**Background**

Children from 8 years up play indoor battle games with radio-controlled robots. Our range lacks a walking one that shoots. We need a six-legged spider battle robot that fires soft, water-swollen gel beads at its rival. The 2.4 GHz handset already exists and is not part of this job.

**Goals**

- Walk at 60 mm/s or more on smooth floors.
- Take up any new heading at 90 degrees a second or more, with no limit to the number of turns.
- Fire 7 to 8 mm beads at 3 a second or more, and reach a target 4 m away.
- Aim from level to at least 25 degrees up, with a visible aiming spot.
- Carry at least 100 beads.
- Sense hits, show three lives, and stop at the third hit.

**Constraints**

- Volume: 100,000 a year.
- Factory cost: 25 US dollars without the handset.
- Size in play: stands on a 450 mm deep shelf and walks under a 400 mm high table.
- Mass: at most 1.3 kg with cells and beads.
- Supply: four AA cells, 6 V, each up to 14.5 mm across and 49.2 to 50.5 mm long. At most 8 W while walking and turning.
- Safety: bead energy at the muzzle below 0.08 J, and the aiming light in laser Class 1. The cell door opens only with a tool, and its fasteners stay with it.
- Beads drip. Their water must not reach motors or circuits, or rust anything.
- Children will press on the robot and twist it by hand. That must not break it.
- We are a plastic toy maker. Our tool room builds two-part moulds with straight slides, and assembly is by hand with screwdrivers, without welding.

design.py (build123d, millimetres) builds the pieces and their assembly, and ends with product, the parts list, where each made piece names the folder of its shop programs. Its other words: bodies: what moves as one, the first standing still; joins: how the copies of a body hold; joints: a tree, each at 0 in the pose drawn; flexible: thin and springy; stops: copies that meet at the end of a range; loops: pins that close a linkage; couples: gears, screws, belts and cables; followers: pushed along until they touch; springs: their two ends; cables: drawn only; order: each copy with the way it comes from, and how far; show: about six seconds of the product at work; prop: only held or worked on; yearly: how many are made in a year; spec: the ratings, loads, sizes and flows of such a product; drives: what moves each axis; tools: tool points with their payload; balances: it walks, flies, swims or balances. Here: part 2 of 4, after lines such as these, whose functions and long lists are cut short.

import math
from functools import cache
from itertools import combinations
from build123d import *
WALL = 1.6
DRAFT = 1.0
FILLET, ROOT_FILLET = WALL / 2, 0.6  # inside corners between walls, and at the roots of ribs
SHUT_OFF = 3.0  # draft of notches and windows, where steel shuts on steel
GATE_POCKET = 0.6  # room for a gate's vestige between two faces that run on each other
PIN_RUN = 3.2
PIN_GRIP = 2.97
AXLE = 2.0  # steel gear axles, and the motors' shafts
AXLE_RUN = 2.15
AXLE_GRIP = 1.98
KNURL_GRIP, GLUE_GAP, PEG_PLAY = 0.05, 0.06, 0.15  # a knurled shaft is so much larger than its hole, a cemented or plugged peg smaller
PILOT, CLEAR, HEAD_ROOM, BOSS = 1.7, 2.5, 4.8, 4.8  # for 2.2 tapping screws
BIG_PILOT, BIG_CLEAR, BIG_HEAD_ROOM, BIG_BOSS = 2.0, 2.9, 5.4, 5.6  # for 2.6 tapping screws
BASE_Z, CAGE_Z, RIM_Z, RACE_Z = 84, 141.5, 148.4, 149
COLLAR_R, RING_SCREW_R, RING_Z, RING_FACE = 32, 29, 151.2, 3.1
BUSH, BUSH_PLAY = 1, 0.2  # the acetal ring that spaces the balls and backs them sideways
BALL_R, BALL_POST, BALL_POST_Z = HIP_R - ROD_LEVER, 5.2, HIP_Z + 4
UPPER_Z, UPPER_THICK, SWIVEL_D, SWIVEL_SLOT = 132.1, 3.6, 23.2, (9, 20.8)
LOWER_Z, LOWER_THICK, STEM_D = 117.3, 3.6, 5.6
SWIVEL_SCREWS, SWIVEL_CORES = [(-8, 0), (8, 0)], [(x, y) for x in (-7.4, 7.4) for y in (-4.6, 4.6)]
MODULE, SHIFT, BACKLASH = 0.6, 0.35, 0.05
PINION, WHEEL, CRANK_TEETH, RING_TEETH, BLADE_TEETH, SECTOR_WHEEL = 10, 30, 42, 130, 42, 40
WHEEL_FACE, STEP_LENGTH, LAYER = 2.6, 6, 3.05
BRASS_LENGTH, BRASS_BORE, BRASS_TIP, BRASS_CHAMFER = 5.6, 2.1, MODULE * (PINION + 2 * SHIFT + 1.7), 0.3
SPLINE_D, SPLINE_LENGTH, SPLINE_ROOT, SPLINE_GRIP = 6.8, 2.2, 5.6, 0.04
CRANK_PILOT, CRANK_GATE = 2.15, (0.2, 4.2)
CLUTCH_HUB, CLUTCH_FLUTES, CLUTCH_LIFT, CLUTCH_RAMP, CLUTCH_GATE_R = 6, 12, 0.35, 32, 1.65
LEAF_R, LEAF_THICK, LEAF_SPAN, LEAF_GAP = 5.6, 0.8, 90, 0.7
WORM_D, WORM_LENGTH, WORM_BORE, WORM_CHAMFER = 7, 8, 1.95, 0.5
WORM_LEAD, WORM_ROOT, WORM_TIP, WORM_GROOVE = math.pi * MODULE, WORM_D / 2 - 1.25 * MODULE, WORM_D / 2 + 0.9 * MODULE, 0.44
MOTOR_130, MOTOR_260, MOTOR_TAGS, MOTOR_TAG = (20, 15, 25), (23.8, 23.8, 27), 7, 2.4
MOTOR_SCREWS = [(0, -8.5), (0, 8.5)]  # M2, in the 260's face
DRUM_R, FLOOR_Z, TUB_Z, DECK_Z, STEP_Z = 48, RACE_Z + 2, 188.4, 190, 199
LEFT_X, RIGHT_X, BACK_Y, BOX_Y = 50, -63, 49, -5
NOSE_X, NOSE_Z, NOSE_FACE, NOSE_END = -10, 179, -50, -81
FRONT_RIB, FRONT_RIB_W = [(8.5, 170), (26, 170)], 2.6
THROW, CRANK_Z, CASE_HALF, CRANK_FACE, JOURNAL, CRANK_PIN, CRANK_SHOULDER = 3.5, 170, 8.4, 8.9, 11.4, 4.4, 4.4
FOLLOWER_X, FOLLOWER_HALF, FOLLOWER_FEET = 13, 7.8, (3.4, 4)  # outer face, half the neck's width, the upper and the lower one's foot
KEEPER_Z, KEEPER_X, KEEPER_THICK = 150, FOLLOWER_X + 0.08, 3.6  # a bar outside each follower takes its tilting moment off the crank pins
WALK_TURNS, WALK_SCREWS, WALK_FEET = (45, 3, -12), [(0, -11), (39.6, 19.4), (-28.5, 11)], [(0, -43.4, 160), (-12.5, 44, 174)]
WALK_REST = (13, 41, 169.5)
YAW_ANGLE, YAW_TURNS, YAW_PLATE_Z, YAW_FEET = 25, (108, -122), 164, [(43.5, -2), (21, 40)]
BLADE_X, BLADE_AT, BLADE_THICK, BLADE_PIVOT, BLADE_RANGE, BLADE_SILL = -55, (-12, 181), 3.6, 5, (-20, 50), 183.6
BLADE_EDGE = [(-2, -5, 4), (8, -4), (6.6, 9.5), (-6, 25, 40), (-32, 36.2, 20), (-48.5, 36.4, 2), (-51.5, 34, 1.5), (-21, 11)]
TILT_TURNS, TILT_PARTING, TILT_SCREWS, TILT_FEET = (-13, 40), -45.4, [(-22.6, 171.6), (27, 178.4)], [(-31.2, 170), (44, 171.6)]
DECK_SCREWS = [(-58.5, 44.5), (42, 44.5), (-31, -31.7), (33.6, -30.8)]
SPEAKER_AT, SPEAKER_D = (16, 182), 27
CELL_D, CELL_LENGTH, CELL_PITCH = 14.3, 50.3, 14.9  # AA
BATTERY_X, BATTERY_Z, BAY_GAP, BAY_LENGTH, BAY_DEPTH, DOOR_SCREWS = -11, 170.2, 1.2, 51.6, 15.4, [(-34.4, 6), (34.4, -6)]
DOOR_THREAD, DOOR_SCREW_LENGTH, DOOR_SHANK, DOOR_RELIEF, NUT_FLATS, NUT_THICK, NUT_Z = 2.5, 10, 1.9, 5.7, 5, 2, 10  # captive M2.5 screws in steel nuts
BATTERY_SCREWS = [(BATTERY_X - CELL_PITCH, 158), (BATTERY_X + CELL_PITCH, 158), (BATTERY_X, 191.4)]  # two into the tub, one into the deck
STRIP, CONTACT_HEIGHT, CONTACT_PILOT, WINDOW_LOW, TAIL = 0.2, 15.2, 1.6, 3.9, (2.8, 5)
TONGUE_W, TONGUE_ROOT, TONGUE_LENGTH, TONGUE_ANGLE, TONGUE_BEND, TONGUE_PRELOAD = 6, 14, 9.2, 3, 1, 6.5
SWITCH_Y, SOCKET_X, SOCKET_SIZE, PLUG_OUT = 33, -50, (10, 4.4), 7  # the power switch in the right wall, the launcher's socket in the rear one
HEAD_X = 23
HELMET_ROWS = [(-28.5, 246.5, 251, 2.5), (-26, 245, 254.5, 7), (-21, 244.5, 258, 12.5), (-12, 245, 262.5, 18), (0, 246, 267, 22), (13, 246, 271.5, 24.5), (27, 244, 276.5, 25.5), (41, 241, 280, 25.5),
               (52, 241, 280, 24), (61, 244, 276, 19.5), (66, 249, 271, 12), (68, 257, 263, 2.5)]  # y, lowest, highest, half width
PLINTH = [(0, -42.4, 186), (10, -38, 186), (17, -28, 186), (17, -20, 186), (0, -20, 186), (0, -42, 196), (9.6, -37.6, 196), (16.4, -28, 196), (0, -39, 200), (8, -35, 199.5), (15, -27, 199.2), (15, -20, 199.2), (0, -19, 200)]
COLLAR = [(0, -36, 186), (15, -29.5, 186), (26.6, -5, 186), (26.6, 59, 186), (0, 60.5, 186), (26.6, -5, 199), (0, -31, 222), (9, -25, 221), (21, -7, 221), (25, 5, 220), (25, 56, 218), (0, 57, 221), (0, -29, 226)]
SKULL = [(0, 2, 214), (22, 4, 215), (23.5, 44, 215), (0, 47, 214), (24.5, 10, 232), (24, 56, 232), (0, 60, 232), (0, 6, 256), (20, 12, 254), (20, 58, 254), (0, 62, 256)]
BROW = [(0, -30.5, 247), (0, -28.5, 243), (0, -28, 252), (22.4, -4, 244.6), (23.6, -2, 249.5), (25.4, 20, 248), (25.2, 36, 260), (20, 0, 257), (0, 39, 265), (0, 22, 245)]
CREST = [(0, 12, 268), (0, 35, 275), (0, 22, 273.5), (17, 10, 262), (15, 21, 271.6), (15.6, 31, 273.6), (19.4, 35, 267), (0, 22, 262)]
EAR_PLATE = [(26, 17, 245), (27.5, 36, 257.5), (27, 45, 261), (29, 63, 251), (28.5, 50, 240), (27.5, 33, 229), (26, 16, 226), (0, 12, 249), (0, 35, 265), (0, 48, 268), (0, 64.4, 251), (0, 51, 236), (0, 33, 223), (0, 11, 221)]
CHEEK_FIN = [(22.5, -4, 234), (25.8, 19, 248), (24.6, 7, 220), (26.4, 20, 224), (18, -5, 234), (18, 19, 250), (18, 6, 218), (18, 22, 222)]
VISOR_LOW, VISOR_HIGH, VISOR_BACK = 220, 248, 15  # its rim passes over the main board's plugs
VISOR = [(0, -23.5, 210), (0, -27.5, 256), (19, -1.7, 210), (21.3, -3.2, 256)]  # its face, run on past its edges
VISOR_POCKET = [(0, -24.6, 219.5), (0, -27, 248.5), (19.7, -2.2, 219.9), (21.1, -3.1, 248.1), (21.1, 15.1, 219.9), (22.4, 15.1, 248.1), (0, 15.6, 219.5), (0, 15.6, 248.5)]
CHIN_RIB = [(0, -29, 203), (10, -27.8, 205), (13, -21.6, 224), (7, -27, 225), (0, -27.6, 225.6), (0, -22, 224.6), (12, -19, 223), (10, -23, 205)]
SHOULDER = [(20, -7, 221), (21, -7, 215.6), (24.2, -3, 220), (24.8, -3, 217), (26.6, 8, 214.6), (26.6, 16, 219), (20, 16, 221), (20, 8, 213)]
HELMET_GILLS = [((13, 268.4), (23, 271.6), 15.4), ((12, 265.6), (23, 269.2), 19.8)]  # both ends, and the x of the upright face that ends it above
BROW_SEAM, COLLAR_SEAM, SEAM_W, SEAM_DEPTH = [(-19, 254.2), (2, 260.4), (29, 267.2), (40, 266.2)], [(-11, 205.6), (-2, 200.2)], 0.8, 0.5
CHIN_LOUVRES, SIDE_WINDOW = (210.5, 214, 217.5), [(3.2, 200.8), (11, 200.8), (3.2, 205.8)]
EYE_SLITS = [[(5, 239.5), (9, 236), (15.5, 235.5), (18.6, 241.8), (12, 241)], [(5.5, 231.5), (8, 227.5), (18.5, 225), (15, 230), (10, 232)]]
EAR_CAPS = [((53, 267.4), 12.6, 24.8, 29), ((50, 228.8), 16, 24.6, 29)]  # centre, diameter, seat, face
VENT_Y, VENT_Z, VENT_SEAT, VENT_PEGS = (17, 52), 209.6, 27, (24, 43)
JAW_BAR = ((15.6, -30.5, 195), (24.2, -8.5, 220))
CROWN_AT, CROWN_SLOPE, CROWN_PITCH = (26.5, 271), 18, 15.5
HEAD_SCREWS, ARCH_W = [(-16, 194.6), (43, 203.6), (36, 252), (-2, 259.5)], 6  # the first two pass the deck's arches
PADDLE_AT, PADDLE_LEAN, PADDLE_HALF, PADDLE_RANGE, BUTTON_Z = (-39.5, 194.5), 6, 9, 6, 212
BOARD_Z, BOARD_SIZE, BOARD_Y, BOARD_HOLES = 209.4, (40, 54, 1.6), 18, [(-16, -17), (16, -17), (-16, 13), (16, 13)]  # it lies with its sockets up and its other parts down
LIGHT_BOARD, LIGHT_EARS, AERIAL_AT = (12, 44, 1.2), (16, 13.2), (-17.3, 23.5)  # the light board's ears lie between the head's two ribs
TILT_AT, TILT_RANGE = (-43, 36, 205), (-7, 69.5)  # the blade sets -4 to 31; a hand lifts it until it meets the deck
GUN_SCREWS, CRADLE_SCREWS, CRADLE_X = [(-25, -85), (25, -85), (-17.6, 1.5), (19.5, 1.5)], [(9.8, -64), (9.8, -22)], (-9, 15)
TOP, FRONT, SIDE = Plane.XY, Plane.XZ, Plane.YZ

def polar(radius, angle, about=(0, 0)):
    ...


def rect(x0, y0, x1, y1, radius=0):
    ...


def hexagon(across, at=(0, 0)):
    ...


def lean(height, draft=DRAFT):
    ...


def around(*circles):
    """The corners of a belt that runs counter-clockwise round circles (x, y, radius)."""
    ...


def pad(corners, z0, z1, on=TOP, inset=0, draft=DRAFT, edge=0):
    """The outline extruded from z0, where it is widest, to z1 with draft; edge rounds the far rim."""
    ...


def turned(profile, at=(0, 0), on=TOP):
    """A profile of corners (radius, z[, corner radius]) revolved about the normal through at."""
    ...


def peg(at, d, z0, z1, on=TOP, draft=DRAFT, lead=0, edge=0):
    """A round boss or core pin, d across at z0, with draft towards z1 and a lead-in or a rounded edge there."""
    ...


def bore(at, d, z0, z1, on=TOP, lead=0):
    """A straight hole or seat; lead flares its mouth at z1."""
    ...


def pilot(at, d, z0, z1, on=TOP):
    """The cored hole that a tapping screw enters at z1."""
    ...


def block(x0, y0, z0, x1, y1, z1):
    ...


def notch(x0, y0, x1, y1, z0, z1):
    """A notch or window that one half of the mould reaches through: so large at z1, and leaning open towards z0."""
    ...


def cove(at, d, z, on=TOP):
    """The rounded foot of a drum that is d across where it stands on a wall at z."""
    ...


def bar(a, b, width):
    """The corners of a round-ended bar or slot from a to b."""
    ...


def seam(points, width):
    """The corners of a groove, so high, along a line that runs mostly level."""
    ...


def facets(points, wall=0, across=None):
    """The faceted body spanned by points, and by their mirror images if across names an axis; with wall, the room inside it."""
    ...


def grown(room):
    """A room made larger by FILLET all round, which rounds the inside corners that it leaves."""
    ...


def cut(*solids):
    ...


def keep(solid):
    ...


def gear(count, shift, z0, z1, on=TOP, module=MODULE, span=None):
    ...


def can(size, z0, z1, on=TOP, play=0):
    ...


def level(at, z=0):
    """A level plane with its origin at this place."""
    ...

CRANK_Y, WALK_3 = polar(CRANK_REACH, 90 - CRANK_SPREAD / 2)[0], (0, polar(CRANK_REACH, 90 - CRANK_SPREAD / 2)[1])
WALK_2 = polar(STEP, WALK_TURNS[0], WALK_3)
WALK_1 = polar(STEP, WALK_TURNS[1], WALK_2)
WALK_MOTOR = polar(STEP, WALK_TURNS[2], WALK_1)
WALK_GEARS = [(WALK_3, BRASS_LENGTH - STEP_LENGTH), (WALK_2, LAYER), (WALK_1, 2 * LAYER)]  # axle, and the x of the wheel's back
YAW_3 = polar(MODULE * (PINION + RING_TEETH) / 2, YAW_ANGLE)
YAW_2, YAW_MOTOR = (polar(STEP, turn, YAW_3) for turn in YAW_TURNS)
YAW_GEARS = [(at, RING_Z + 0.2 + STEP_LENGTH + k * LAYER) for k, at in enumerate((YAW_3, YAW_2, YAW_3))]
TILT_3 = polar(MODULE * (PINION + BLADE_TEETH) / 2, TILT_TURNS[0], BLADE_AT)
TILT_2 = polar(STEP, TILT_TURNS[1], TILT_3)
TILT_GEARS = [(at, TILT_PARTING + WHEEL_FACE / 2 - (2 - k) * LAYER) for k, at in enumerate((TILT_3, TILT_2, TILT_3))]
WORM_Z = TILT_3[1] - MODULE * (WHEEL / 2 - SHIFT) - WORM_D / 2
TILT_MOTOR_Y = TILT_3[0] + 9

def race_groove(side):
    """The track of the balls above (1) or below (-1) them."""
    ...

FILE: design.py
UPPER_FOOT_Z = UPPER_Z + UPPER_THICK + 0.1
LOWER_FOOT_Z = UPPER_FOOT_Z + FOLLOWER_FEET[0] + 2 * THROW + 0.7


def beyond_follower(side, low, high):
    """All that lies outside a follower's inner face, between two heights."""
    inner = lambda z: side * (CRANK_FACE + 0.1 + (z - CRANK_Z) * math.tan(math.radians(0.55)))
    return pad([(inner(low), low), (side * 40, low), (side * 40, high), (inner(high), high)], -25, 25, FRONT, draft=0)


def follower(side, foot, thick, radius):
    """The upright that hangs on both crank pins, on its foot."""
    half, eye = FOLLOWER_HALF, 4.6
    flank = [(half, foot + thick - 1), (half, KEEPER_Z + 6, 6), (CRANK_Y + eye, CRANK_Z - 3, 5), (CRANK_Y + eye, CRANK_Z + eye, 4.2)]
    with BuildPart() as part:
        add(pad(flank + [(-y, *rest) for y, *rest in reversed(flank)], side * CASE_HALF, side * FOLLOWER_X, SIDE, draft=0.55))
        keep(beyond_follower(side, foot, CRANK_Z + 10))
        add(pad(around((0, 0, radius), *[(side * (FOLLOWER_X - 0.6), way * side * min(half - 0.2, radius - 0.8), 0.5) for way in (-1, 1)]), foot, foot + thick, draft=0.55))
        cut(*[bore((y, CRANK_Z), CRANK_PIN + 0.15, side * 14, side * 8, SIDE) for y in (-CRANK_Y, CRANK_Y)])
    return part.part


def make_follower_keeper():
    ends = [(-CRANK_Y, 0), (CRANK_Y, 0)]
    with BuildPart() as keeper:
        add([pad(bar(*ends, HEAD_ROOM + 2.4), 0, KEEPER_THICK), *[peg(at, BOSS + 0.3, 0, CASE_HALF - KEEPER_X) for at in ends]])
        cut(*[bore(at, CLEAR, CASE_HALF - KEEPER_X, 2) for at in ends], *[peg(at, HEAD_ROOM, KEEPER_THICK, 2) for at in ends])
    return keeper.part


def make_upper_follower():
    foot, thick = UPPER_FOOT_Z, FOLLOWER_FEET[0]
    with BuildPart() as part:
        add(follower(1, foot, thick, 14.5))
        add(peg((0, 0), SWIVEL_D, foot, UPPER_Z - 0.1, draft=0.55, lead=0.3))
        cut(pad(rect(-SWIVEL_SLOT[0] / 2, -SWIVEL_SLOT[1] / 2, SWIVEL_SLOT[0] / 2, SWIVEL_SLOT[1] / 2, 3), foot + thick, UPPER_Z - 0.1, inset=-0.1))
        cut(*[pilot(at, PILOT, foot + 2.6, UPPER_Z - 0.1) for at in SWIVEL_SCREWS])
        cut(*[peg(at, 2.6, UPPER_Z - 0.1, foot + 1) for at in SWIVEL_CORES])
    return part.part


def make_swivel_washer():
    with BuildPart() as washer:
        with BuildSketch():
            Circle(BALL_R - BALL_POST / 2 - 0.25)
            RectangleRounded(*SWIVEL_SLOT, 3, mode=Mode.SUBTRACT)
            with Locations(SWIVEL_SCREWS):
                Circle(CLEAR / 2, mode=Mode.SUBTRACT)
        extrude(amount=2)
    return washer.part


def make_lower_follower():
    shoulder, foot, thick = LOWER_Z + LOWER_THICK + 0.1, LOWER_FOOT_Z, FOLLOWER_FEET[1]
    with BuildPart() as part:
        add(follower(-1, foot, thick, 7.7))
        add(pad(bar((-1.2, 0), (1.2, 0), STEM_D + 0.5), foot, shoulder, draft=0.55))
        add(peg((0, 0), STEM_D, shoulder, LOWER_Z - 2.3, draft=0, lead=0.3))
        cut(pad(bar((-0.8, 0), (0.8, 0), 3.2), foot + thick, shoulder + 3, draft=0.55), pilot((0, 0), BIG_PILOT, shoulder + 4, LOWER_Z - 2.3))
    return part.part


# ---- Gears and their cases
def make_step_gear():
    with BuildPart() as step:
        add([gear(WHEEL, -SHIFT, -WHEEL_FACE, 0), gear(PINION, SHIFT, -STEP_LENGTH, -WHEEL_FACE)])
        cut(bore((0, 0), AXLE_RUN, -STEP_LENGTH, 0, lead=0.3))
    return step.part


def make_brass_pinion():
    """It passes 24 N to the cranks, and 38 N when the motor stalls."""
    with BuildPart() as pinion:
        add(gear(PINION, SHIFT, -BRASS_LENGTH, 0))
        keep(peg((0, 0), SPLINE_D, -SPLINE_LENGTH, 0, draft=0, lead=BRASS_CHAMFER) + bore((0, 0), BRASS_TIP + 1, -BRASS_LENGTH, -SPLINE_LENGTH))
        cut(bore((0, 0), BRASS_BORE, -BRASS_LENGTH, 0, lead=0.2))
    return pinion.part


def make_splined_wheel():
    with BuildPart() as wheel:
        add(gear(WHEEL, -SHIFT, -SPLINE_LENGTH, 0))
        cut(gear(PINION, SHIFT, -SPLINE_LENGTH, 0) & bore((0, 0), SPLINE_D - SPLINE_GRIP, -SPLINE_LENGTH, 0), bore((0, 0), SPLINE_ROOT, -SPLINE_LENGTH, 0))
    return wheel.part


def flute(angle, depth, reach):
    """The V of a flute or of a leaf's nose, so deep in the clutch's hub, and its flanks out to reach."""
    tip, wide = CLUTCH_HUB / 2 - depth, 0.55
    flank = tip + wide * math.tan(math.radians(CLUTCH_RAMP))
    return pad([(tip, 0), (flank, -wide), (reach, -wide), (reach, wide), (flank, wide)], -WHEEL_FACE, 0, Plane.XY.rotated((0, 0, angle)), draft=0)


def clutch_recess(at, face, on=TOP):
    """Room for the gate on the clutch pinion's hub, in the boss that it runs against, with a lead-in for the axle."""
    floor, wide = face + GATE_POCKET, CLUTCH_GATE_R + 0.7
    return turned([(0, face), (wide + 0.05, face), (wide, floor), (AXLE / 2 + 0.25, floor), (AXLE / 2 - 0.05, floor + 0.3), (0, floor + 0.3)], at, on)


def make_clutch_pinion():
    with BuildPart() as pinion:
        add(peg((0, 0), CLUTCH_HUB, -WHEEL_FACE, 0, draft=0, lead=0.2))
        cut(*[flute(360 / CLUTCH_FLUTES * k, CLUTCH_LIFT - 0.02, CLUTCH_HUB) for k in range(CLUTCH_FLUTES)])
        add(gear(PINION, SHIFT, -STEP_LENGTH, -WHEEL_FACE))
        cut(bore((0, 0), AXLE_RUN, 0, -STEP_LENGTH, lead=0.2))
    return pinion.part


def make_clutch_wheel():
    """Each leaf springs from a spoke, and the spokes centre the wheel on the hub."""
    inner, outer = LEAF_R - LEAF_THICK / 2, LEAF_R + LEAF_THICK / 2
    with BuildPart() as wheel:
        add(gear(WHEEL, -SHIFT, -WHEEL_FACE, 0))
        cut(bore((0, 0), 2 * (outer + LEAF_GAP), -WHEEL_FACE, 0))
        for angle in (0, 120, 240):
            on = Plane.XY.rotated((0, 0, angle))
            add(pad(rect(2, -0.7, outer + 1, 0.7), -WHEEL_FACE, 0, on, draft=0) - bore((0, 0), CLUTCH_HUB + 0.16, -WHEEL_FACE, 0))
            add(turned(rect(inner, -WHEEL_FACE, outer, 0)) & pad([(0, 0), (9, 0), polar(12, LEAF_SPAN / 2), polar(9, LEAF_SPAN + 6.2)], -WHEEL_FACE, 0, on, draft=0))
            add(flute(angle + LEAF_SPAN, CLUTCH_LIFT, LEAF_R))
    return wheel.part


def make_motor_pinion():
    with BuildPart() as pinion:
        add(gear(PINION, SHIFT, 0, 3.4))
        cut(bore((0, 0), AXLE - KNURL_GRIP, 3.4, 0, lead=0.3))
    return pinion.part


def make_crank_gear():
    face, middle = CRANK_FACE, -LAYER + 0.1
    with BuildPart() as crank:
        add(gear(CRANK_TEETH, -SHIFT, middle - 3, middle))
        for way, root in ((1, middle), (-1, middle - 3)):
            add(peg((0, 0), JOURNAL + 2 * lean(way * face - root, 0.55), root, way * face, draft=0.55))
        for way in (1, -1):
            # Only a pad round the pin touches the follower
            cut(bore((0, 0), JOURNAL + 2, way * (face - 0.3), way * face) - bore((way * THROW, 0), 7.4, 0, way * face))
            cut(peg((-way * 1.7, 0), 6, way * face, way * 0.7 - 2), pilot((way * THROW, 0), CRANK_PILOT, -way - 2, way * face))
        cut(peg(CRANK_GATE, 2, face, face - GATE_POCKET))
    return crank.part


def case(shapes, parting, outer):
    """One half of a gear case, open at the parting."""
    floor = outer - math.copysign(WALL, outer - parting)
    with BuildPart() as half:
        add([pad(shape, parting, outer, SIDE) for shape in shapes])
        cut(*[pad(shape, parting, floor, SIDE, WALL, edge=FILLET) for shape in shapes])
    return half.part


def screw_seats(spots, parting, outer, seat=None):
    """Bosses in a case half: with pilots, or with wells down to seat for the heads."""
    inner = outer - math.copysign(1, outer - parting)
    add([peg(at, HEAD_ROOM + (1.6 if seat is None else 2.6), inner, parting, SIDE) for at in spots])
    if seat is None:
        cut(*[pilot(at, PILOT, inner, parting, SIDE) for at in spots])
    else:
        cut(*[bore(at, CLEAR, parting, seat, SIDE) for at in spots], *[peg(at, HEAD_ROOM + 0.2, outer, seat, SIDE) for at in spots])


def foot_lug(y, z, reach, parting, outer):
    """Half of a flat lug on the parting, clamped by an upright screw at y."""
    add(pad(rect(min(y, y + reach) - 2.6 * (reach > 0), z, max(y, y + reach) + 2.6 * (reach < 0), z + 2.4), parting, outer, SIDE, draft=0.55))
    cut(bore((parting, y), BIG_CLEAR, z - 1, z + 3))


WALK_CASE = [around((-CRANK_Y, 0, 15.2), (CRANK_Y, 0, 15.2), (*WALK_3, 11.4), (*WALK_SCREWS[2], 4.2)), around((CRANK_Y, 0, 12), (*WALK_MOTOR, 13.8), (*WALK_1, 11.4), (*WALK_2, 11.4)),
             [(-39.6, -12, 3), (-20, -12), (-20, 8), (-30, 8, 3), (-39.6, -3, 3)]]


def walk_case(side):
    with BuildPart() as half:
        add(case(WALK_CASE, 0, side * CASE_HALF))
        for (at, back), length in zip(WALK_GEARS, (BRASS_LENGTH, BRASS_LENGTH, STEP_LENGTH)):
            end = back + 0.1 if side > 0 else back - length - 0.1
            add(peg(at, 4.7 + 0.3 * side, side * (CASE_HALF - 1), end, SIDE))
            cut(bore(at, AXLE_GRIP, -CASE_HALF, end, SIDE, 0.2) if side < 0 else peg(at, AXLE + 0.03, CASE_HALF - 0.7, end, SIDE, -0.55))
        if side < 0:
            add([peg((y, 0), JOURNAL + 3, 1 - CASE_HALF, -LAYER - 3.05, SIDE) for y in (-CRANK_Y, CRANK_Y)])
        cut(*[bore((y, 0), JOURNAL + 0.25, side * CASE_HALF, side * 5, SIDE) for y in (-CRANK_Y, CRANK_Y)])
        screw_seats(WALK_SCREWS, 0, side * CASE_HALF, -1.6 if side < 0 else None)
        foot_lug(WALK_FEET[0][1], WALK_FEET[0][2] - CRANK_Z, 4.8, 0, side * 3.6)
        # The follower runs between a rail and its keeper, which stands on two bosses
        add(pad(rect(-CRANK_Y, -14.9, CRANK_Y, -13.3), side * (CASE_HALF - 0.5), side * (CASE_HALF + 0.25), SIDE))
        for at in [(y, KEEPER_Z - CRANK_Z) for y in (-CRANK_Y, CRANK_Y)]:
            add([peg(at, BOSS + 0.6, 0, side * CASE_HALF, SIDE), pad(rect(at[0] - 1.4, at[1], at[0] + 1.4, -14.4), 0, side * (CASE_HALF - 0.2), SIDE, draft=0.55)])
            cut(pilot(at, PILOT, 0, side * CASE_HALF, SIDE))
    return half.part


def make_walk_case_left():
    with BuildPart() as half:
        add(walk_case(1))
        sleeve = MOTOR_260[0] + 3.6
        add([peg(WALK_MOTOR, sleeve, CASE_HALF, CASE_HALF + 8, SIDE), cove(WALK_MOTOR, sleeve, CASE_HALF, SIDE) & pad(WALK_CASE[1], CASE_HALF - 1, CASE_HALF + 2, SIDE, 0.5)])
        x, y, z = WALK_REST
        add(pad(rect(y - 1.2, z - CRANK_Z, y + 1.2, z - CRANK_Z + 4.6), 0, x + 3, SIDE, draft=0.55) - pad(WALK_CASE[1], -1, CASE_HALF - WALL, SIDE, WALL - 0.1))
        # A straight seat centres the motor's can, and two screws hold its face
        cut(bore(WALK_MOTOR, MOTOR_260[0] + 0.1, CASE_HALF, CASE_HALF + 2.5, SIDE, 0.2), peg(WALK_MOTOR, MOTOR_260[0] + 0.5, CASE_HALF + 2.5, CASE_HALF + 11, SIDE, -DRAFT))
        cut(bore(WALK_MOTOR, 8, 5, CASE_HALF, SIDE), *[bore((WALK_MOTOR[0] + y, WALK_MOTOR[1] + z), 2.2, 5, CASE_HALF, SIDE) for y, z in MOTOR_SCREWS])
    return half.part


def make_walk_case_right():
    x, y, z = WALK_FEET[1]
    with BuildPart() as half:
        add(walk_case(-1))
        add(pad(rect(y - 7, z - CRANK_Z, y + 2.8, z - CRANK_Z + 2.4), 0, x - 3, SIDE, draft=0.55) - pad(WALK_CASE[1], 1, 1 - CASE_HALF, SIDE, WALL / 2))
        cut(pad(bar((x, y), (x - 6, y), BIG_CLEAR), z - CRANK_Z - 1, z - CRANK_Z + 3, draft=0))
    return half.part


def make_yaw_bracket():
    top, seat = YAW_PLATE_Z + 2, level(YAW_MOTOR)
    with BuildPart() as bracket:
        add(pad(around((*YAW_FEET[0], 3.4), (*YAW_3, 4.5), (*YAW_2, 5), (*YAW_FEET[1], 3.4), (YAW_MOTOR[0] - 7, YAW_MOTOR[1] - 4, 6)), YAW_PLATE_Z, top))
        add(pad(rect(-11.6, -9.1, 11.6, 9.1, 5), YAW_PLATE_Z, top + 5, seat))
        for (at, back), d in zip(YAW_GEARS[1:], (5, CLUTCH_HUB + 2)):
            add(peg(at, d, YAW_PLATE_Z + 1, back + 0.1))
            cut(bore(at, AXLE + 0.05, top, back + 0.1, lead=0.2))
        cut(clutch_recess(YAW_3, YAW_GEARS[-1][1] + 0.1))
        cut(can(MOTOR_130, top, top + 3, seat, -0.04), pad(rect(-10.2, -7.7, 10.2, 7.7, 3.6), top + 5, top + 3, seat))
        cut(bore(YAW_MOTOR, 8, YAW_PLATE_Z, top), *[bore(at, BIG_CLEAR, YAW_PLATE_Z, top) for at in YAW_FEET])
    return bracket.part


TILT_OUTER, TILT_INNER, TILT_MOTOR_END = BLADE_X - BLADE_THICK / 2 - 0.3 - WALL, TILT_PARTING + WORM_D / 2 + 1.1 + WALL, TILT_MOTOR_Y + MOTOR_130[2]
TILT_CASE = [around((TILT_3[0] - 2, WORM_Z, 6.4), (TILT_MOTOR_Y + 2, WORM_Z, 6.4), (*TILT_SCREWS[1], 4.4), (*TILT_2, 11.4), (*TILT_3, 11.4)),
             around((*TILT_SCREWS[0], 4.4), (TILT_3[0], WORM_Z + 2, 6), (TILT_3[0], BLADE_AT[1], 6), (*BLADE_AT, 7))]
MOTOR_BED = Plane((TILT_PARTING, 0, WORM_Z), (1, 0, 0), (0, 1, 0))


def tag_slot(side):
    """Passes the motor's tags through the rear wall."""
    return pad(rect(TILT_MOTOR_END - 1, WORM_Z - 2.3, TILT_MOTOR_END + 3, WORM_Z + 2.3), TILT_PARTING, TILT_PARTING + side * (MOTOR_TAGS + 1.5), SIDE, draft=SHUT_OFF)


def blade_opening():
    y, z = BLADE_AT
    return pad([(y - 20, z - 5.6), (y - 2, z - 5.6), (y + 1, z + 4.4), (y + 5.5, z + 2), (y + 15, z + 2), (y + 16, z + 20), (y - 20, z + 20)], TILT_PARTING, TILT_OUTER + WALL - 0.1, SIDE, -0.4, SHUT_OFF)


def tilt_case(side):
    outer, bed = TILT_INNER if side > 0 else TILT_OUTER, TILT_PARTING + side * (MOTOR_130[0] / 2 + 0.1 + WALL)
    motor = rect(TILT_MOTOR_Y - WALL - 0.2, WORM_Z - 9.3, TILT_MOTOR_END + WALL + 0.2, WORM_Z + 9.3, 1.8)
    hub = BLADE_X + side * (BLADE_THICK / 2 + 0.15)
    with BuildPart() as half:
        add(case(TILT_CASE, TILT_PARTING, outer))
        add(pad(motor, TILT_PARTING, min(bed, outer) if side < 0 else bed, SIDE))
        cut(pad([(y, z, WALL + 0.55) for y, z, _ in motor], TILT_PARTING, bed - side * WALL, SIDE, WALL, 0.55, edge=0.4))
        cut(bore((0, 0), 6.2, TILT_MOTOR_Y - 2.5, TILT_MOTOR_Y + 1, MOTOR_BED), bore((0, 0), 10.4, TILT_MOTOR_END - 1, TILT_MOTOR_END + 3, MOTOR_BED))
        cut(tag_slot(side))
        cut(*[peg(at, 19.8, TILT_PARTING, outer - side * WALL, SIDE, edge=FILLET) for at in (TILT_3, TILT_2)])
        # The bed's corner is open where the wheels pass it
        cut(pad(rect(TILT_MOTOR_Y - 3, WORM_Z + 6, TILT_MOTOR_Y + 1.2, WORM_Z + 10.5), TILT_PARTING, (min if side > 0 else max)(outer, bed) - side * WALL, SIDE))
        for at, back in TILT_GEARS[1:] if side > 0 else TILT_GEARS[:2]:
            end = back + 0.1 if side > 0 else back - STEP_LENGTH - 0.1
            add(peg(at, CLUTCH_HUB + 2 if (at, back) == TILT_GEARS[-1] else 4.7 + 0.3 * side, outer - side, end, SIDE))
            cut(bore(at, AXLE_GRIP if side < 0 else AXLE + 0.05, outer, end, SIDE, 0.2))
        add(peg(BLADE_AT, 8.4, outer - side, hub, SIDE))
        cut(bore(BLADE_AT, BLADE_PIVOT + 0.2, hub + side * 3, hub, SIDE, 0.3))
        screw_seats(TILT_SCREWS, TILT_PARTING, outer, TILT_PARTING + 1.6 if side > 0 else None)
        for (y, z), reach in zip(TILT_FEET, (5.8, -6.6)):
            foot_lug(y, z, reach, TILT_PARTING, TILT_PARTING + side * 3.6)
    return half.part


def make_tilt_case_left():
    with BuildPart() as half:
        add(tilt_case(1))
        cut(peg(BLADE_AT, BLADE_PIVOT, TILT_INNER, BLADE_X + BLADE_THICK / 2 + 2, SIDE), clutch_recess(TILT_3, TILT_GEARS[-1][1] + 0.1, SIDE))
    return half.part


def make_tilt_case_right():
    with BuildPart() as half:
        add(tilt_case(-1))
        cut(blade_opening())
    return half.part


def make_lift_blade():
    with BuildPart() as blade:
        add(gear(BLADE_TEETH, -SHIFT, -BLADE_THICK / 2, BLADE_THICK / 2, SIDE, span=(-5, 5)))
        keep(pad([(-5, -5, 3), (6, -15), (15, -15), (15, 15), (-5, 15)], -3, 3, SIDE, draft=0))
        add(pad(BLADE_EDGE, -BLADE_THICK / 2, BLADE_THICK / 2, SIDE, draft=0))
        add([peg((0, 0), BLADE_PIVOT, 0, way * (BLADE_THICK / 2 + 1.8), SIDE, 0, 0.3) for way in (1, -1)])
        cut(bore((0, 0), 2, -5, 5, SIDE))
    return blade.part


def make_worm():
    slant, end = math.tan(math.radians(20)), WORM_LENGTH / 2
    groove = Face(Wire.make_polygon([(r, 0, way * (WORM_GROOVE / 2 + (r - WORM_ROOT) * slant)) for r, way in ((WORM_ROOT, -1), (WORM_TIP + 0.2, -1), (WORM_TIP + 0.2, 1), (WORM_ROOT, 1))]))
    turn = Solid.sweep(groove, Edge.make_helix(WORM_LEAD, WORM_LEAD, WORM_D / 2), is_frenet=True)
    with BuildPart() as worm:
        add(turned([(0, -end), (WORM_TIP - WORM_CHAMFER, -end), (WORM_TIP, WORM_CHAMFER - end), (WORM_TIP, end - WORM_CHAMFER), (WORM_TIP - WORM_CHAMFER, end), (0, end)]))
        for k in range(-3, 3):
            cut(turn.translate((0, 0, k * WORM_LEAD)))
        cut(bore((0, 0), WORM_BORE, -end, end, lead=0.2))
    return worm.part


# ---- Turret
BACK_BLOCK = [(RIGHT_X, -10, 3), (30, -10), (LEFT_X - 0.2, 8, 3), (LEFT_X - 0.2, 43, 3), (44, BACK_Y, 3), (RIGHT_X, BACK_Y, 3)]
LIFT_BOX = [(RIGHT_X + 0.2, -36, 3), (-20, -36), (-20, 2), (RIGHT_X + 0.2, 2)]
NOSE_PAD = rect(NOSE_X - 15, NOSE_FACE, NOSE_X + 15, -36, 1)
CHEEK = [(15, -45.6), (40.8, -32), (LEFT_X + 0.1, BOX_Y), (LEFT_X + 0.1, 16), (15, 16)]
STEP_EDGE = [(RIGHT_X, BOX_Y, 2), (LEFT_X - 0.2, BOX_Y, 2), (LEFT_X - 0.2, 43, 3), (44, BACK_Y, 3), (RIGHT_X, BACK_Y, 3)]
NOSE_NOTCH = 13.5


def tub_body(wall):
    """The turret's flaring outside, or with wall the room in it."""
    floor, top = RACE_Z + wall * 1.25, TUB_Z + wall
    cheek = [(*at, TUB_Z + 5) for at in CHEEK] + [(39.6, -31.2, RACE_Z + 2), (LEFT_X - 0.5, BOX_Y, RACE_Z + 9), (LEFT_X - 0.5, 15, RACE_Z + 5)]
    cheek += [(*at, RACE_Z + 1) for at in ((37, -29), (45, 4), (44, 15), (16, 15), (16, -42))]
    lift = wall * math.tan(math.radians(DRAFT))
    boxes = [(BACK_BLOCK, floor), (LIFT_BOX, 160 + wall), (NOSE_PAD, NOSE_Z - 16 + wall)]
    if wall:
        boxes = [([(x, y, 2 * WALL + 0.2) for x, y, *_ in edge], low) for edge, low in boxes]
    return [peg((0, 0), 2 * (DRUM_R + 0.5 - wall + lift), top, floor, edge=wall / 2), *[pad(edge, top, low, inset=wall - lift, edge=wall / 2) for edge, low in boxes],
            grown(facets(cheek, wall + FILLET)) if wall else facets(cheek)]


def tub_notches():
    """For the switch, the socket, the blade, the nose gun and the speaker."""
    socket, blade, (y, z), seat = SOCKET_SIZE[0] / 2 + 0.05, BLADE_THICK / 2 + 0.5, SPEAKER_AT, SPEAKER_D / 2 + 1.5
    mouth = seat + lean(TUB_Z + 1 - z + seat, SHUT_OFF)
    speaker = pad([(y - seat, z - seat, seat - 0.5), (y + seat, z - seat, seat - 0.5), (y + mouth, TUB_Z + 1), (y - mouth, TUB_Z + 1)], LEFT_X - 4, LEFT_X + 4, SIDE, draft=0)
    return [notch(RIGHT_X - 1, SWITCH_Y - 4.35, RIGHT_X + 4, SWITCH_Y + 4.35, TUB_Z, TUB_Z - 4.5), notch(SOCKET_X - socket, BACK_Y - 2, SOCKET_X + socket, BACK_Y + 1, TUB_Z, TUB_Z - SOCKET_SIZE[1] - 0.1),
            notch(BLADE_X - blade, -38, BLADE_X + blade, -30, TUB_Z, BLADE_SILL), notch(NOSE_X - NOSE_NOTCH / 2, NOSE_FACE - 1, NOSE_X + NOSE_NOTCH / 2, NOSE_FACE + 4, TUB_Z, NOSE_Z - 6),
            speaker & notch(LEFT_X - 5, y - mouth, LEFT_X + 1, y + mouth, TUB_Z, z - seat - 1)]


def screw_post(at, top, foot=FLOOR_Z):
    """A post on the tub's floor, with its pilot, cored from below."""
    add(peg(at, BIG_BOSS + 0.8, top, foot - 0.5, draft=-0.55))
    cut(pilot(at, BIG_PILOT, max(top - 9, foot - 0.8), top))
    if top - foot > 10:
        cut(peg(at, 3.3, foot - 2.1, top - 10.2, draft=0.55))

def make_turret_tub():
    with BuildPart() as tub:
        add(tub_body(0))
        add(bore((0, 0), 2 * DRUM_R + 2, FLOOR_Z, TUB_Z) & pad(bar(*FRONT_RIB, FRONT_RIB_W), 35, 55, FRONT))
        cut(*tub_body(WALL), block(-80, -80, TUB_Z, 80, 80, TUB_Z + 10))
        cut(bore((0, 0), 2 * (COLLAR_R + BUSH + 2 * BUSH_PLAY), FLOOR_Z + 1, RACE_Z, lead=0.2), race_groove(1))
        for at in DECK_SCREWS:
            screw_post(at, TUB_Z)
        for at in YAW_FEET:
            screw_post(at, YAW_PLATE_Z)
        for x, y, z in WALK_FEET:
            screw_post((x, y), z)
        add(peg(WALK_REST[:2], 5, WALK_REST[2], FLOOR_Z - 0.5, draft=-0.55))
        cut(peg(WALK_REST[:2], 2.8, RACE_Z - 0.1, WALK_REST[2] - WALL, draft=0.55))
        screw_post((TILT_PARTING, TILT_FEET[0][0]), TILT_FEET[0][1], 161.6)
        screw_post((TILT_PARTING, TILT_FEET[1][0]), TILT_FEET[1][1])
        for at, back in YAW_GEARS[:2]:
            add(peg(at, 4.4, FLOOR_Z - 0.5, back - STEP_LENGTH - 0.1))
            cut(bore(at, AXLE_GRIP, RACE_Z - 3, back - STEP_LENGTH - 0.1, lead=0.2))
        # Bosses for the battery box
        for x, z in BATTERY_SCREWS[:2]:
            add(pad(rect(x - 2.4, BACK_Y - 6.5, x + 2.4, BACK_Y - 1.2), FLOOR_Z - 0.5, z + 2.6))
            cut(pilot((x, z), PILOT, 7.5 - BACK_Y, -BACK_Y - 1, FRONT), pad(rect(x - 1, BACK_Y - 5, x + 1, BACK_Y - 2.4), RACE_Z, z - 2.2))
        cut(*tub_notches())
    return tub.part


LOOM_HOLES = [rect(HEAD_X - 13, 8, HEAD_X - 5, 27, 2), rect(HEAD_X + 16, 8, HEAD_X + 23.5, 27, 2)]  # the plugs pass them
CONTACT_XS = [BATTERY_X + way * 1.5 * CELL_PITCH for way in (-1, 1)]


def blade_slot():
    return notch(BLADE_X - BLADE_THICK / 2 - 0.5, -40, BLADE_X + BLADE_THICK / 2 + 0.5, 5, STEP_Z, TUB_Z)


def deck_windows():
    """Under the two arches, and the notches for the contacts' tails and the speaker."""
    roof, (y, _), half = STEP_Z - WALL, SPEAKER_AT, SPEAKER_D / 2 + 1.5
    arches = [notch(HEAD_X - ARCH_W / 2 - 0.5, ay - 2.7, HEAD_X + ARCH_W / 2 + 0.5, ay + 2.7, foot - WALL, az + 2.6) for (ay, az), foot in zip(HEAD_SCREWS, (DECK_Z, STEP_Z))]
    return [*arches, *[notch(x - 2.3, BACK_Y - 3, x + 2.3, BACK_Y + 1, TUB_Z, roof) for x in CONTACT_XS], notch(LEFT_X - 3, y - half, LEFT_X + 1, y + half, TUB_Z, roof)]


def make_turret_deck():
    x, y, z = TILT_AT
    with BuildPart() as deck:
        add([peg((0, 0), 2 * DRUM_R + 1, TUB_Z, DECK_Z), *[pad(edge, TUB_Z, DECK_Z) for edge in (BACK_BLOCK, LIFT_BOX, NOSE_PAD, CHEEK)]])
        add(pad(STEP_EDGE, TUB_Z, STEP_Z, edge=1.2))
        face = BOX_Y + lean(WALL)
        add(pad([(face - 1.2, DECK_Z - 0.3), (face + 1, DECK_Z - 0.3), (face + 1, DECK_Z + 1.2), (face + lean(1.2), DECK_Z + 1.2), (face, DECK_Z, FILLET), (face - 1.2, DECK_Z)], RIGHT_X + 2, LEFT_X - 2.2, SIDE, draft=0))
        cut(pad([(*corner[:2], 3) for corner in STEP_EDGE], TUB_Z, STEP_Z - WALL, inset=WALL, edge=FILLET))
        add([peg(at, BIG_HEAD_ROOM + 2.8, STEP_Z - 1, TUB_Z) for at in DECK_SCREWS[:2]])
        cut(*[peg(at, BIG_HEAD_ROOM + 0.2, STEP_Z, DECK_Z) for at in DECK_SCREWS[:2]], *[bore(at, BIG_CLEAR, TUB_Z, DECK_Z) for at in DECK_SCREWS])
        # Ears for the launcher's pivot, and arches that the head's bosses pass through
        for face, way in zip(CRADLE_X, (-1, 1)):
            add(pad(rect(x + face + way * 1.6 - 1.5, y - 4, x + face + way * 1.6 + 1.5, y + 4), STEP_Z - 1, z + 3.4, draft=0.55))
            cut(*[pad([(y + end * 1.2, z + 3.5), (y + end * 5, z + 3.5), (y + end * 5, z)], x + face - 4, x + face + 4, SIDE, draft=0) for end in (1, -1)])
        cut(bore((y, z), PIN_GRIP, x - 14, x + 20, SIDE))
        for (ay, az), foot in zip(HEAD_SCREWS, (DECK_Z, STEP_Z)):
            add(pad(rect(HEAD_X - ARCH_W / 2, ay - 4.8, HEAD_X + ARCH_W / 2, ay + 4.8), foot - 1, az + 4.6))
        for bx, by in BOARD_HOLES:
            add(peg((HEAD_X + bx, BOARD_Y + by), BOSS + 0.3, STEP_Z - 1, BOARD_Z))
            cut(pilot((HEAD_X + bx, BOARD_Y + by), PILOT, STEP_Z - 0.6, BOARD_Z))
        cut(blade_slot(), *deck_windows(), *[pad(hole, STEP_Z, STEP_Z - WALL) for hole in LOOM_HOLES])
        # A boss for the battery box, and a rib that keeps the yaw motor in its seat
        (bx, bz), (yx, yy) = BATTERY_SCREWS[2], YAW_MOTOR
        add(pad(rect(bx - 2.3, BACK_Y - 6.5, bx + 2.3, BACK_Y - 1.2), STEP_Z - 1, bz - 2.6, draft=0.55))
        cut(pilot((bx, bz), PILOT, 7.5 - BACK_Y, -BACK_Y - 1, FRONT), pad(rect(bx - 1, BACK_Y - 5, bx + 1, BACK_Y - 2.4), STEP_Z, bz + 2.2))
        add(pad(rect(yx - 4, yy + 5.6, yx + 3, yy + 7.3), STEP_Z - 1, YAW_PLATE_Z + 2.15 + MOTOR_130[2]))
    return deck.part


def make_side_panel():
    seat, face, low, high = LEFT_X + 0.2, LEFT_X + 2.2, 156, 197.6
    with BuildPart() as panel:
        add(pad([(BOX_Y, low + 3, 1), (12, low - 1, 2), (43, low + 1, 1), (43, high, 1), (BOX_Y, high, 1)], seat, face, SIDE, edge=0.6))
        add(peg(SPEAKER_AT, SPEAKER_D + 2.6, seat, seat - 3.4, SIDE))
        cut(bore(SPEAKER_AT, SPEAKER_D + 0.2, seat - 0.5, seat - 3.4, SIDE, 0.3), bore(SPEAKER_AT, SPEAKER_D - 2.4, seat - 0.6, seat, SIDE))
        for y in (2, 10.5, 19, 27.5, 36):
            cut(pad(rect(y - 0.7, low - 2, y + 0.7, high - 6 * (y == 19) + 1), face, face - 0.7, SIDE, draft=10))
        cut(*[pad(rect(y - 0.55, 174, y + 0.55, 189), seat, face, SIDE, draft=0) for y in (10.5, 19)])
        add(pad(rect(BOX_Y + 1.2, 165.6, 41.8, 168.4, 1.2), face - 1, face + 0.5, SIDE, draft=10))
        cut(pad(rect(15.6, high - 6.4, 22.4, high + 1), face, face - 0.8, SIDE, draft=10))
        add(pad(rect(17, high - 5.2, 21, high - 0.8), face - 1, face, SIDE, draft=10))
    return panel.part


NOSE_LENGTH, NOSE_SCREW = NOSE_FACE - NOSE_END, (14, 5.4)


def nose_barrel(wall):
    section = ((0, 11.6), (5.5, 11.3), (10.6, 7), (10.6, -6), (6, -11.3), (0, -11.6))
    return facets([(x, y + way * 0.02 * x, z) for y, way in ((0.6, 1), (NOSE_LENGTH - 0.6, -1)) for x, z in section], wall, "x")


@cache
def nose_half():
    """The dummy gun on the turret's front, on the +x side of its own axis."""
    rear, rim = NOSE_LENGTH, ((0, 12.2), (7, 11.9), (12.4, 7.6), (12.4, -6.4), (8, -11.9), (0, -12.2))
    with BuildPart() as half:
        add([nose_barrel(0), facets([(x, y + way * 0.02 * x, z) for y, way in ((0, 1), (3.2, -1)) for x, z in rim], across="x")])
        add([pad(rect(rear - 4, -15.6, rear - 0.1, 10.8), 0, 14.6, SIDE), pad(rect(2, -9.4, rear - 2, -7.4), 0, 13, SIDE)])
        add(turned([(0, -1), (7.6, -1), (7.4, 0.5), (5.7, 0.7), (5.5, 1.1), (2.6, 1.8), (0, 1.8)], on=FRONT))
        # The tab that hangs in the tub's notch
        add([pad(rect(rear - 1, -5.8, rear + 3, 9.2), 0, NOSE_NOTCH / 2, SIDE), pad(rect(rear + 2.3, -8, rear + 3.9, 9.3), 0, NOSE_NOTCH / 2 + 2.25, SIDE, draft=0.55)])
        cut(grown(nose_barrel(WALL + FILLET)), pad(rect(rear - 4, -4.2, rear + 2.1, 7.4, FILLET + 0.2), 0, NOSE_NOTCH / 2 - WALL, SIDE, edge=FILLET))
        keep(block(0, -10, -20, 20, rear + 10, 20))
    return half.part


def make_nose_gun_left():
    with BuildPart() as half:
        add(nose_half())
        add(peg(NOSE_SCREW, HEAD_ROOM + 2.8, 10, 0, SIDE) & nose_barrel(0.8))
        cut(bore(NOSE_SCREW, CLEAR, 0, 8, SIDE), peg(NOSE_SCREW, HEAD_ROOM, 12, 7.6, SIDE), peg(NOSE_SCREW, BOSS + 0.4, 0, 6, SIDE))
    return half.part


def make_nose_gun_right():
    with BuildPart() as half:
        add(nose_half())
        add(peg(NOSE_SCREW, BOSS + 0.3, 9.6, -5.9, SIDE) - (block(8, 0, 0, 12, 30, 12) - nose_barrel(0.8)))
        cut(pilot(NOSE_SCREW, PILOT, 8.6, -6, SIDE))
        mirror(about=SIDE, mode=Mode.REPLACE)
    return half.part


# The battery box lies on its back here: z points out of its opening, y up the cells.
BAY = rect(-2 * CELL_PITCH - 0.2, -BAY_LENGTH / 2 - 1.2, 2 * CELL_PITCH + 0.2, BAY_LENGTH / 2 + 1.2, 0.6)
BAY_TOP = WALL + BAY_DEPTH
BAY_SCREWS = [(BATTERY_X - x, z - BATTERY_Z) for x, z in BATTERY_SCREWS]


def make_battery_box():
    rim, sill, joint_line = BAY_LENGTH / 2 + 2.7, RACE_Z + 1 - BATTERY_Z, TUB_Z - BATTERY_Z
    skirt = rect(-2 * CELL_PITCH - 1.7, sill, 2 * CELL_PITCH + 1.7, rim, 1.5)
    with BuildPart() as box:
        add(pad(BAY, BAY_TOP, 0, inset=-WALL - 0.2, draft=0.55))
        # A skirt lies against the turret all round, and covers the contacts' tails
        add(pad(skirt, 0, -2) - pad(skirt, -2, 0, inset=1.3))
        cut(pad([(y, 0.05 - BAY_GAP - lean(y - joint_line)) for y in (sill - 1, joint_line, rim + 1)] + [(rim + 1, -3), (sill - 1, -3)], -40, 40, SIDE, draft=0))
        add([peg(at, NUT_FLATS + 3.6, BAY_TOP, 0, draft=0.55) for at in DOOR_SCREWS])
        cut(pad(BAY, BAY_TOP, WALL, inset=-lean(BAY_DEPTH, 0.55), draft=0.55, edge=FILLET))
        for at in DOOR_SCREWS:
            cut(pad(hexagon(NUT_FLATS + 0.4, at), 0, NUT_Z - 0.5, draft=0.55), pad(hexagon(NUT_FLATS - 0.04, at), NUT_Z - 0.5, NUT_Z + NUT_THICK, draft=0))
            cut(bore(at, DOOR_THREAD + 0.3, NUT_Z, BAY_TOP - 1.2, lead=0.4), peg(at, 5.4, BAY_TOP, BAY_TOP - 1.2))
        for k in (-1, 0, 1):
            add(facets([(k * CELL_PITCH + side * half, y, z) for side in (1, -1) for half, z, ends in ((2.6, WALL - 0.5, (-6, 14)), (0.5, WALL + 4.6, (-5.5, 13.5))) for y in ends]))
        # Each contact is woven between a rib behind it and lugs before its edges, and stands between two fins
        for k in range(4):
            for way in (1, -1):
                add(pad(rect((k - 1.5) * CELL_PITCH - 3.4, way * BAY_LENGTH / 2, (k - 1.5) * CELL_PITCH + 3.4, way * (BAY_LENGTH / 2 + 2)), WALL, WALL + CONTACT_HEIGHT, draft=0.55))
        for k in range(-2, 3):
            for way in (1, -1):
                ends = sorted((way * (BAY_LENGTH / 2 - STRIP + 0.04), way * (BAY_LENGTH / 2 - 1.6)))
                add(pad(rect(k * CELL_PITCH - 1.8 + 0.9 * (k == -2), ends[0], k * CELL_PITCH + 1.8 - 0.9 * (k == 2), ends[1]), WALL - 0.5, WALL + 2.5, draft=0))
        for k, way in ((-2, 1), (-1, 1), (1, 1), (2, 1), (-2, -1), (0, -1), (2, -1)):
            add(pad(rect(k * CELL_PITCH - 0.55, way * (BAY_LENGTH / 2 - 1.2), k * CELL_PITCH + 0.55, way * (BAY_LENGTH / 2 + 2)), WALL, WALL + 4.6, draft=0.55))
        add([peg((x, y), HEAD_ROOM + 2.4, 0.5, -BAY_GAP - lean(abs(y - joint_line) - 3)) for x, y in BAY_SCREWS])
        cut(*[bore(at, CLEAR, -2, 1) for at in BAY_SCREWS], *[peg(at, HEAD_ROOM, WALL, 0.4) for at in BAY_SCREWS])
        cut(*[pad(rect(x - 1.6, BAY_LENGTH / 2 - 1.2, x + 1.6, BAY_LENGTH / 2), 0, WALL, draft=0) for x in (-1.5 * CELL_PITCH, 1.5 * CELL_PITCH)])
    return box.part


def make_battery_door():
    with BuildPart() as door:
        add([pad(BAY, 0, WALL, inset=-WALL - 0.2), *[peg(at, NUT_FLATS + 3.6, 0, WALL) for at in DOOR_SCREWS]])
        add([pad(rect(-2 * CELL_PITCH + 0.4, y - 0.6, 2 * CELL_PITCH - 0.4, y + 0.6), 0, CELL_D + 0.35 - BAY_DEPTH) for y in (-14, 14)])  # room for a cell of 14.5
        cut(*[bore(at, DOOR_THREAD + 0.2, 0, WALL) for at in DOOR_SCREWS], *[pad(rect(-12, y - 0.6, 12, y + 0.6), WALL, WALL - 0.4) for y in (-4, 0, 4)])
    return door.part


def contact_size(cells):
    """Half a contact's width, and the height of its pilot hole."""
    return cells * CELL_PITCH / 2 - 0.6, CONTACT_HEIGHT / 2 if cells > 1 else WINDOW_LOW / 2


def contact(cells):
    """A strip with one spring tongue for each cell; y runs up from the bay's floor. A single one has a solder tail."""
    (half, hole), radius = contact_size(cells), TONGUE_BEND
    bend = (TONGUE_ROOT, STRIP + radius)
    inner, outer = ([polar(r, -90 - a, bend) for a in (0, TONGUE_ANGLE / 2, TONGUE_ANGLE)] for r in (radius, radius + STRIP))
    with BuildPart() as strip:
        with BuildSketch():
            Polygon((-half, 0), (half, 0), (half, CONTACT_HEIGHT), (-half, CONTACT_HEIGHT), align=None)
            if cells == 1:
                Rectangle(*TAIL, align=(Align.CENTER, Align.MAX))
            with Locations((0, hole)):
                Circle(CONTACT_PILOT / 2, mode=Mode.SUBTRACT)
            with Locations((0, (TONGUE_ROOT + WINDOW_LOW) / 2)), GridLocations(CELL_PITCH, 0, cells, 1):
                Rectangle(TONGUE_W + 2, TONGUE_ROOT - WINDOW_LOW, mode=Mode.SUBTRACT)
        extrude(amount=STRIP)
        tips = [polar(TONGUE_LENGTH, 180 - TONGUE_ANGLE, arc[2]) for arc in (inner, outer)]
        section = Face(Wire([Edge.make_three_point_arc(*inner), *Wire.make_polygon([inner[2], *tips, outer[2]], close=False).edges(), Edge.make_three_point_arc(*outer), Edge.make_line(outer[0], inner[0])]))
        for k in range(cells):
            x = (k - (cells - 1) / 2) * CELL_PITCH
            add(Solid.extrude(SIDE.offset(x - TONGUE_W / 2) * section, (TONGUE_W, 0, 0)))
    return strip.part


def make_bridge_contact():
    return contact(2)


def make_end_contact():
    return contact(1)


# ---- Head
CROWN = Plane((0, *CROWN_AT), (1, 0, 0), (0, -math.sin(math.radians(CROWN_SLOPE)), math.cos(math.radians(CROWN_SLOPE))))
CROWN_LIGHTS = [(0, k * CROWN_PITCH) for k in (-1, 0, 1)]
JAW = Plane((Vector(JAW_BAR[0]) + Vector(JAW_BAR[1])) / 2, Vector(JAW_BAR[1]) - Vector(JAW_BAR[0]), (Vector(JAW_BAR[1]) - Vector(JAW_BAR[0])).cross(Vector(-0.45, -0.9, 0)))
PADDLE = Pos(0, *PADDLE_AT) * Rot(PADDLE_LEAN, 0, 0)
BUTTON_Y, BUTTON_OUT, PADDLE_STOP = -31.4, 6.6, 6.4


def visor_body(wall, open_ended=False):
    """The visor's outside drawn in by wall; open_ended, it runs on above, below and behind."""
    flanks = [(x + 2.2, y + 34, z) for x, y, z in VISOR if x]
    body = facets(VISOR + flanks, wall, "x")
    return body if open_ended else body & pad(rect(-40, VISOR_LOW, 40, VISOR_HIGH), wall - VISOR_BACK, 40, FRONT, wall)


@cache
def helmet(wall):
    """The left half of the helmet, or with wall the room in it."""
    rows, sections = HELMET_ROWS[1:-1] if wall else HELMET_ROWS, []
    for y, low, high, half in rows:
        inset = wall * (1.15 + 0.5 * (half < 15))
        half, rise, past = half - inset, (high - low) / 2 - inset, 1 if wall else 0
        points = []
        for k in range(13):
            out, up = math.sin(math.pi * k / 12) ** 0.8 if 0 < k < 12 else 0, math.cos(math.pi * k / 12)
            points.append(Vector((half + past) * out - past, y, (high + low) / 2 + rise * math.copysign(abs(up) ** 0.9, up) * (1 - 0.06 * out)))
        sections.append(Wire([Edge.make_spline(points, parameters=list(range(13))), Edge.make_line(points[-1], points[0])]))
    return Solid.make_loft(sections) & pad(rect(rows[0][0] + 0.05, 230, rows[-1][0] - 0.05, 290), -2, 30, SIDE) if wall else Solid.make_loft(sections)


def deck_room():
    """What the deck and its step take of the head's foot."""
    return pad([(-60, 180), (80, 180), (80, STEP_Z), (BOX_Y - 0.2, STEP_Z), (BOX_Y - 0.2, DECK_Z, 1), (-60, DECK_Z)], 0, 40, SIDE, -lean(VENT_SEAT, 0.55), 0.55)


def paddle_slot():
    y, z = PADDLE_AT
    return pad(rect(y - 8, DECK_Z - 5, y + 4.6, z + 8), 0, 5.15, SIDE)


@cache
def head_half():
    """What both halves of the head share, on the +x side."""
    lumps, (y, z), side = (PLINTH, COLLAR, SKULL, BROW, EAR_PLATE), PADDLE_AT, block(0, -60, 180, 40, 80, 300)
    housing, collar = rect(BUTTON_Y - 1.7, BUTTON_Z - 4.6, BUTTON_Y + 6.6, BUTTON_Z + 4.6), facets(COLLAR, WALL / 2, "x")
    with BuildPart() as half:
        add([facets(lump, across="x") for lump in (*lumps, CHIN_RIB)])
        add([facets(CHEEK_FIN), facets(SHOULDER)])
        jaw = [JAW.from_local_coords((u * (18 - 2 * top), v * (5.6 - 1.8 * top), -4 + 4 * top)) for u in (1, -1) for v in (1, -1) for top in (0, 1)]
        add(facets(jaw + [(-1, -20 + (p.Y + 20) * 1.05, 208 + (p.Z - 208) * 1.04) for p in jaw[::2]]))
        add([pad(rect(VENT_Y[0] - 1, VENT_Z - 9.6, VENT_Y[1] + 1, VENT_Z + 7), 24, VENT_SEAT, SIDE), pad(housing, 0, 4.8, SIDE), peg(PADDLE_AT, 7, 4, 10, SIDE, lead=0.6)])
        add([peg(at, d - 0.6, seat, -1, SIDE, -DRAFT) for at, d, seat, _ in EAR_CAPS])
        add([facets(CREST), *[peg(at, 8, 1, 6 - 0.6 * abs(at[1]) / CROWN_PITCH, CROWN) for at in CROWN_LIGHTS]])
        keep(side)
        add(helmet(0))
        gills = [pad(around((*front, 0.7), (*rear, 0.7), (rear[0], rear[1] + 1.2, 0.7), (front[0], front[1] + 1.2, 0.7)), 30, x, SIDE) for front, rear, x in HELMET_GILLS]
        cut(*[groove - helmet(SEAM_DEPTH) for groove in (pad(seam(BROW_SEAM, SEAM_W), 30, 4, SIDE), *gills)])
        skin = [facets(lump, SEAM_DEPTH, "x") for lump in (COLLAR, CHIN_RIB)]
        cut(pad(seam(COLLAR_SEAM, SEAM_W), 28, 18, SIDE) - skin, *[pad(rect(-32, height - 0.6, -24, height + 0.6), 12, 6.4, SIDE) - skin for height in CHIN_LOUVRES], pad(SIDE_WINDOW, 28, 22, SIDE))
        cut(*[facets(lump, WALL, "x") for lump in lumps], *[peg(at, d - 4, seat - WALL, -1, SIDE, -DRAFT) for at, d, seat, _ in EAR_CAPS])
        cut(helmet(WALL))
        cut(facets(VISOR_POCKET, across="x"), pad([(-1, 246), (19, 246), (19, 254), (1, 252)], 0, 21.2, SIDE), pad([(6.4, 234), (14.5, 240), (13.5, 227.5)], 30, 20, SIDE))
        cut(*[bore(at, 3 + GLUE_GAP, 18, seat, SIDE) for at, _, seat, _ in EAR_CAPS], *[bore((vy, VENT_Z), 3 + GLUE_GAP, 22, VENT_SEAT, SIDE) for vy in VENT_PEGS], *[bore(at, 5.2, 0, 8, CROWN) for at in CROWN_LIGHTS])
        # A sill carries the visor, and a ledge holds it down
        add([pad(rect(-3.4, VISOR_LOW - 1.5, 7, VISOR_LOW + 0.05), 24, 16.4, SIDE), pad(rect(9, VISOR_HIGH + 0.05, 17, VISOR_HIGH + 1.5), 23.5, 20.4, SIDE)])
        # Ribs for the light board, a seat for the hit switch, the paddle's bearing and a floor behind the deck
        for v in (-0.5 * CROWN_PITCH, 0.5 * CROWN_PITCH):
            web = Plane(CROWN.from_local_coords((0, v, 0)), CROWN.y_dir, (1, 0, 0))
            add(pad(rect(-0.85, -5.8, 0.85, 8), 27, 0, web, draft=0.55) & helmet(WALL / 2))
            cut(pad(rect(-1, -2.35 - LIGHT_BOARD[2], 1, -2.15), 0, LIGHT_BOARD[0] / 2 + 0.1, web, draft=0.55), pad(rect(-1, -0.2, 1, 1.45), 0, 4.1, web, draft=0.55))
        add([pad(housing, 20, 0, SIDE) & collar, pad(rect(BACK_Y - 1, STEP_Z - 1, 64, STEP_Z + 2.2), 28, 0, SIDE) & collar])
        cut(pad(rect(BUTTON_Y - 0.1, BUTTON_Z - 3.15, BUTTON_Y + 5.1, BUTTON_Z + 3.15), 0, 3.1, SIDE), bore((0, BUTTON_Z), 4.2, -BUTTON_Y - 8, 40, FRONT))
        add(pad(rect(y - 4, DECK_Z - 2, y + 3.6, z + 6), 20, 4, SIDE) & facets(PLINTH, WALL / 2, "x"))
        cut(paddle_slot(), bore(PADDLE_AT, PIN_RUN, 5, 7.4, SIDE))
        cut(deck_room())
    return half.part


def head_boss(k, d, end):
    """A screw boss, d across at its free end, that runs into the shell's wall."""
    shell = helmet(WALL / 2) if k == 3 else facets(EAR_PLATE if k == 2 else COLLAR, WALL / 2, "x")
    return peg(HEAD_SCREWS[k], d, end, 30, SIDE, -0.55) & shell


def make_head_left():
    with BuildPart() as head:
        add(head_half())
        for k, at in enumerate(HEAD_SCREWS):
            end = -ARCH_W / 2 - 0.1 if k < 2 else 0
            add(head_boss(k, BOSS - 0.2, end))
            cut(pilot(at, PILOT, end + 16, end, SIDE))
        add(pad(rect(BACK_Y + 1, 192, 57.4, STEP_Z + 1), 25.1, 26.5, SIDE))
        x, y = DECK_SCREWS[3]
        cut(pad(around((0, y, 2.9), (x - HEAD_X, y, 2.6)), DECK_Z - 1, DECK_Z + 2.4, draft=0))
    return head.part


def make_head_right():
    with BuildPart() as head:
        add(head_half())
        for k, at in enumerate(HEAD_SCREWS):
            end = ARCH_W / 2 + 0.1 if k < 2 else 0
            add(head_boss(k, HEAD_ROOM + 2.4, end))
            cut(bore(at, CLEAR, end, end + 2, SIDE), peg(at, HEAD_ROOM - 0.1, end + WALL, 34, SIDE, -0.55))
        mirror(about=SIDE, mode=Mode.REPLACE)
    return head.part


def eye_slits(play):
    return [pad([(side * x, z) for x, z in slit], -VISOR_BACK, 24, FRONT, play - 0.32, 0.55) for slit in EYE_SLITS for side in (1, -1)]


def make_visor():
    with BuildPart() as visor:
        add(visor_body(0))
        cut(visor_body(WALL, True), *eye_slits(0))
    return visor.part


EYE_LAMPS = [(side * 8, 234) for side in (1, -1)]
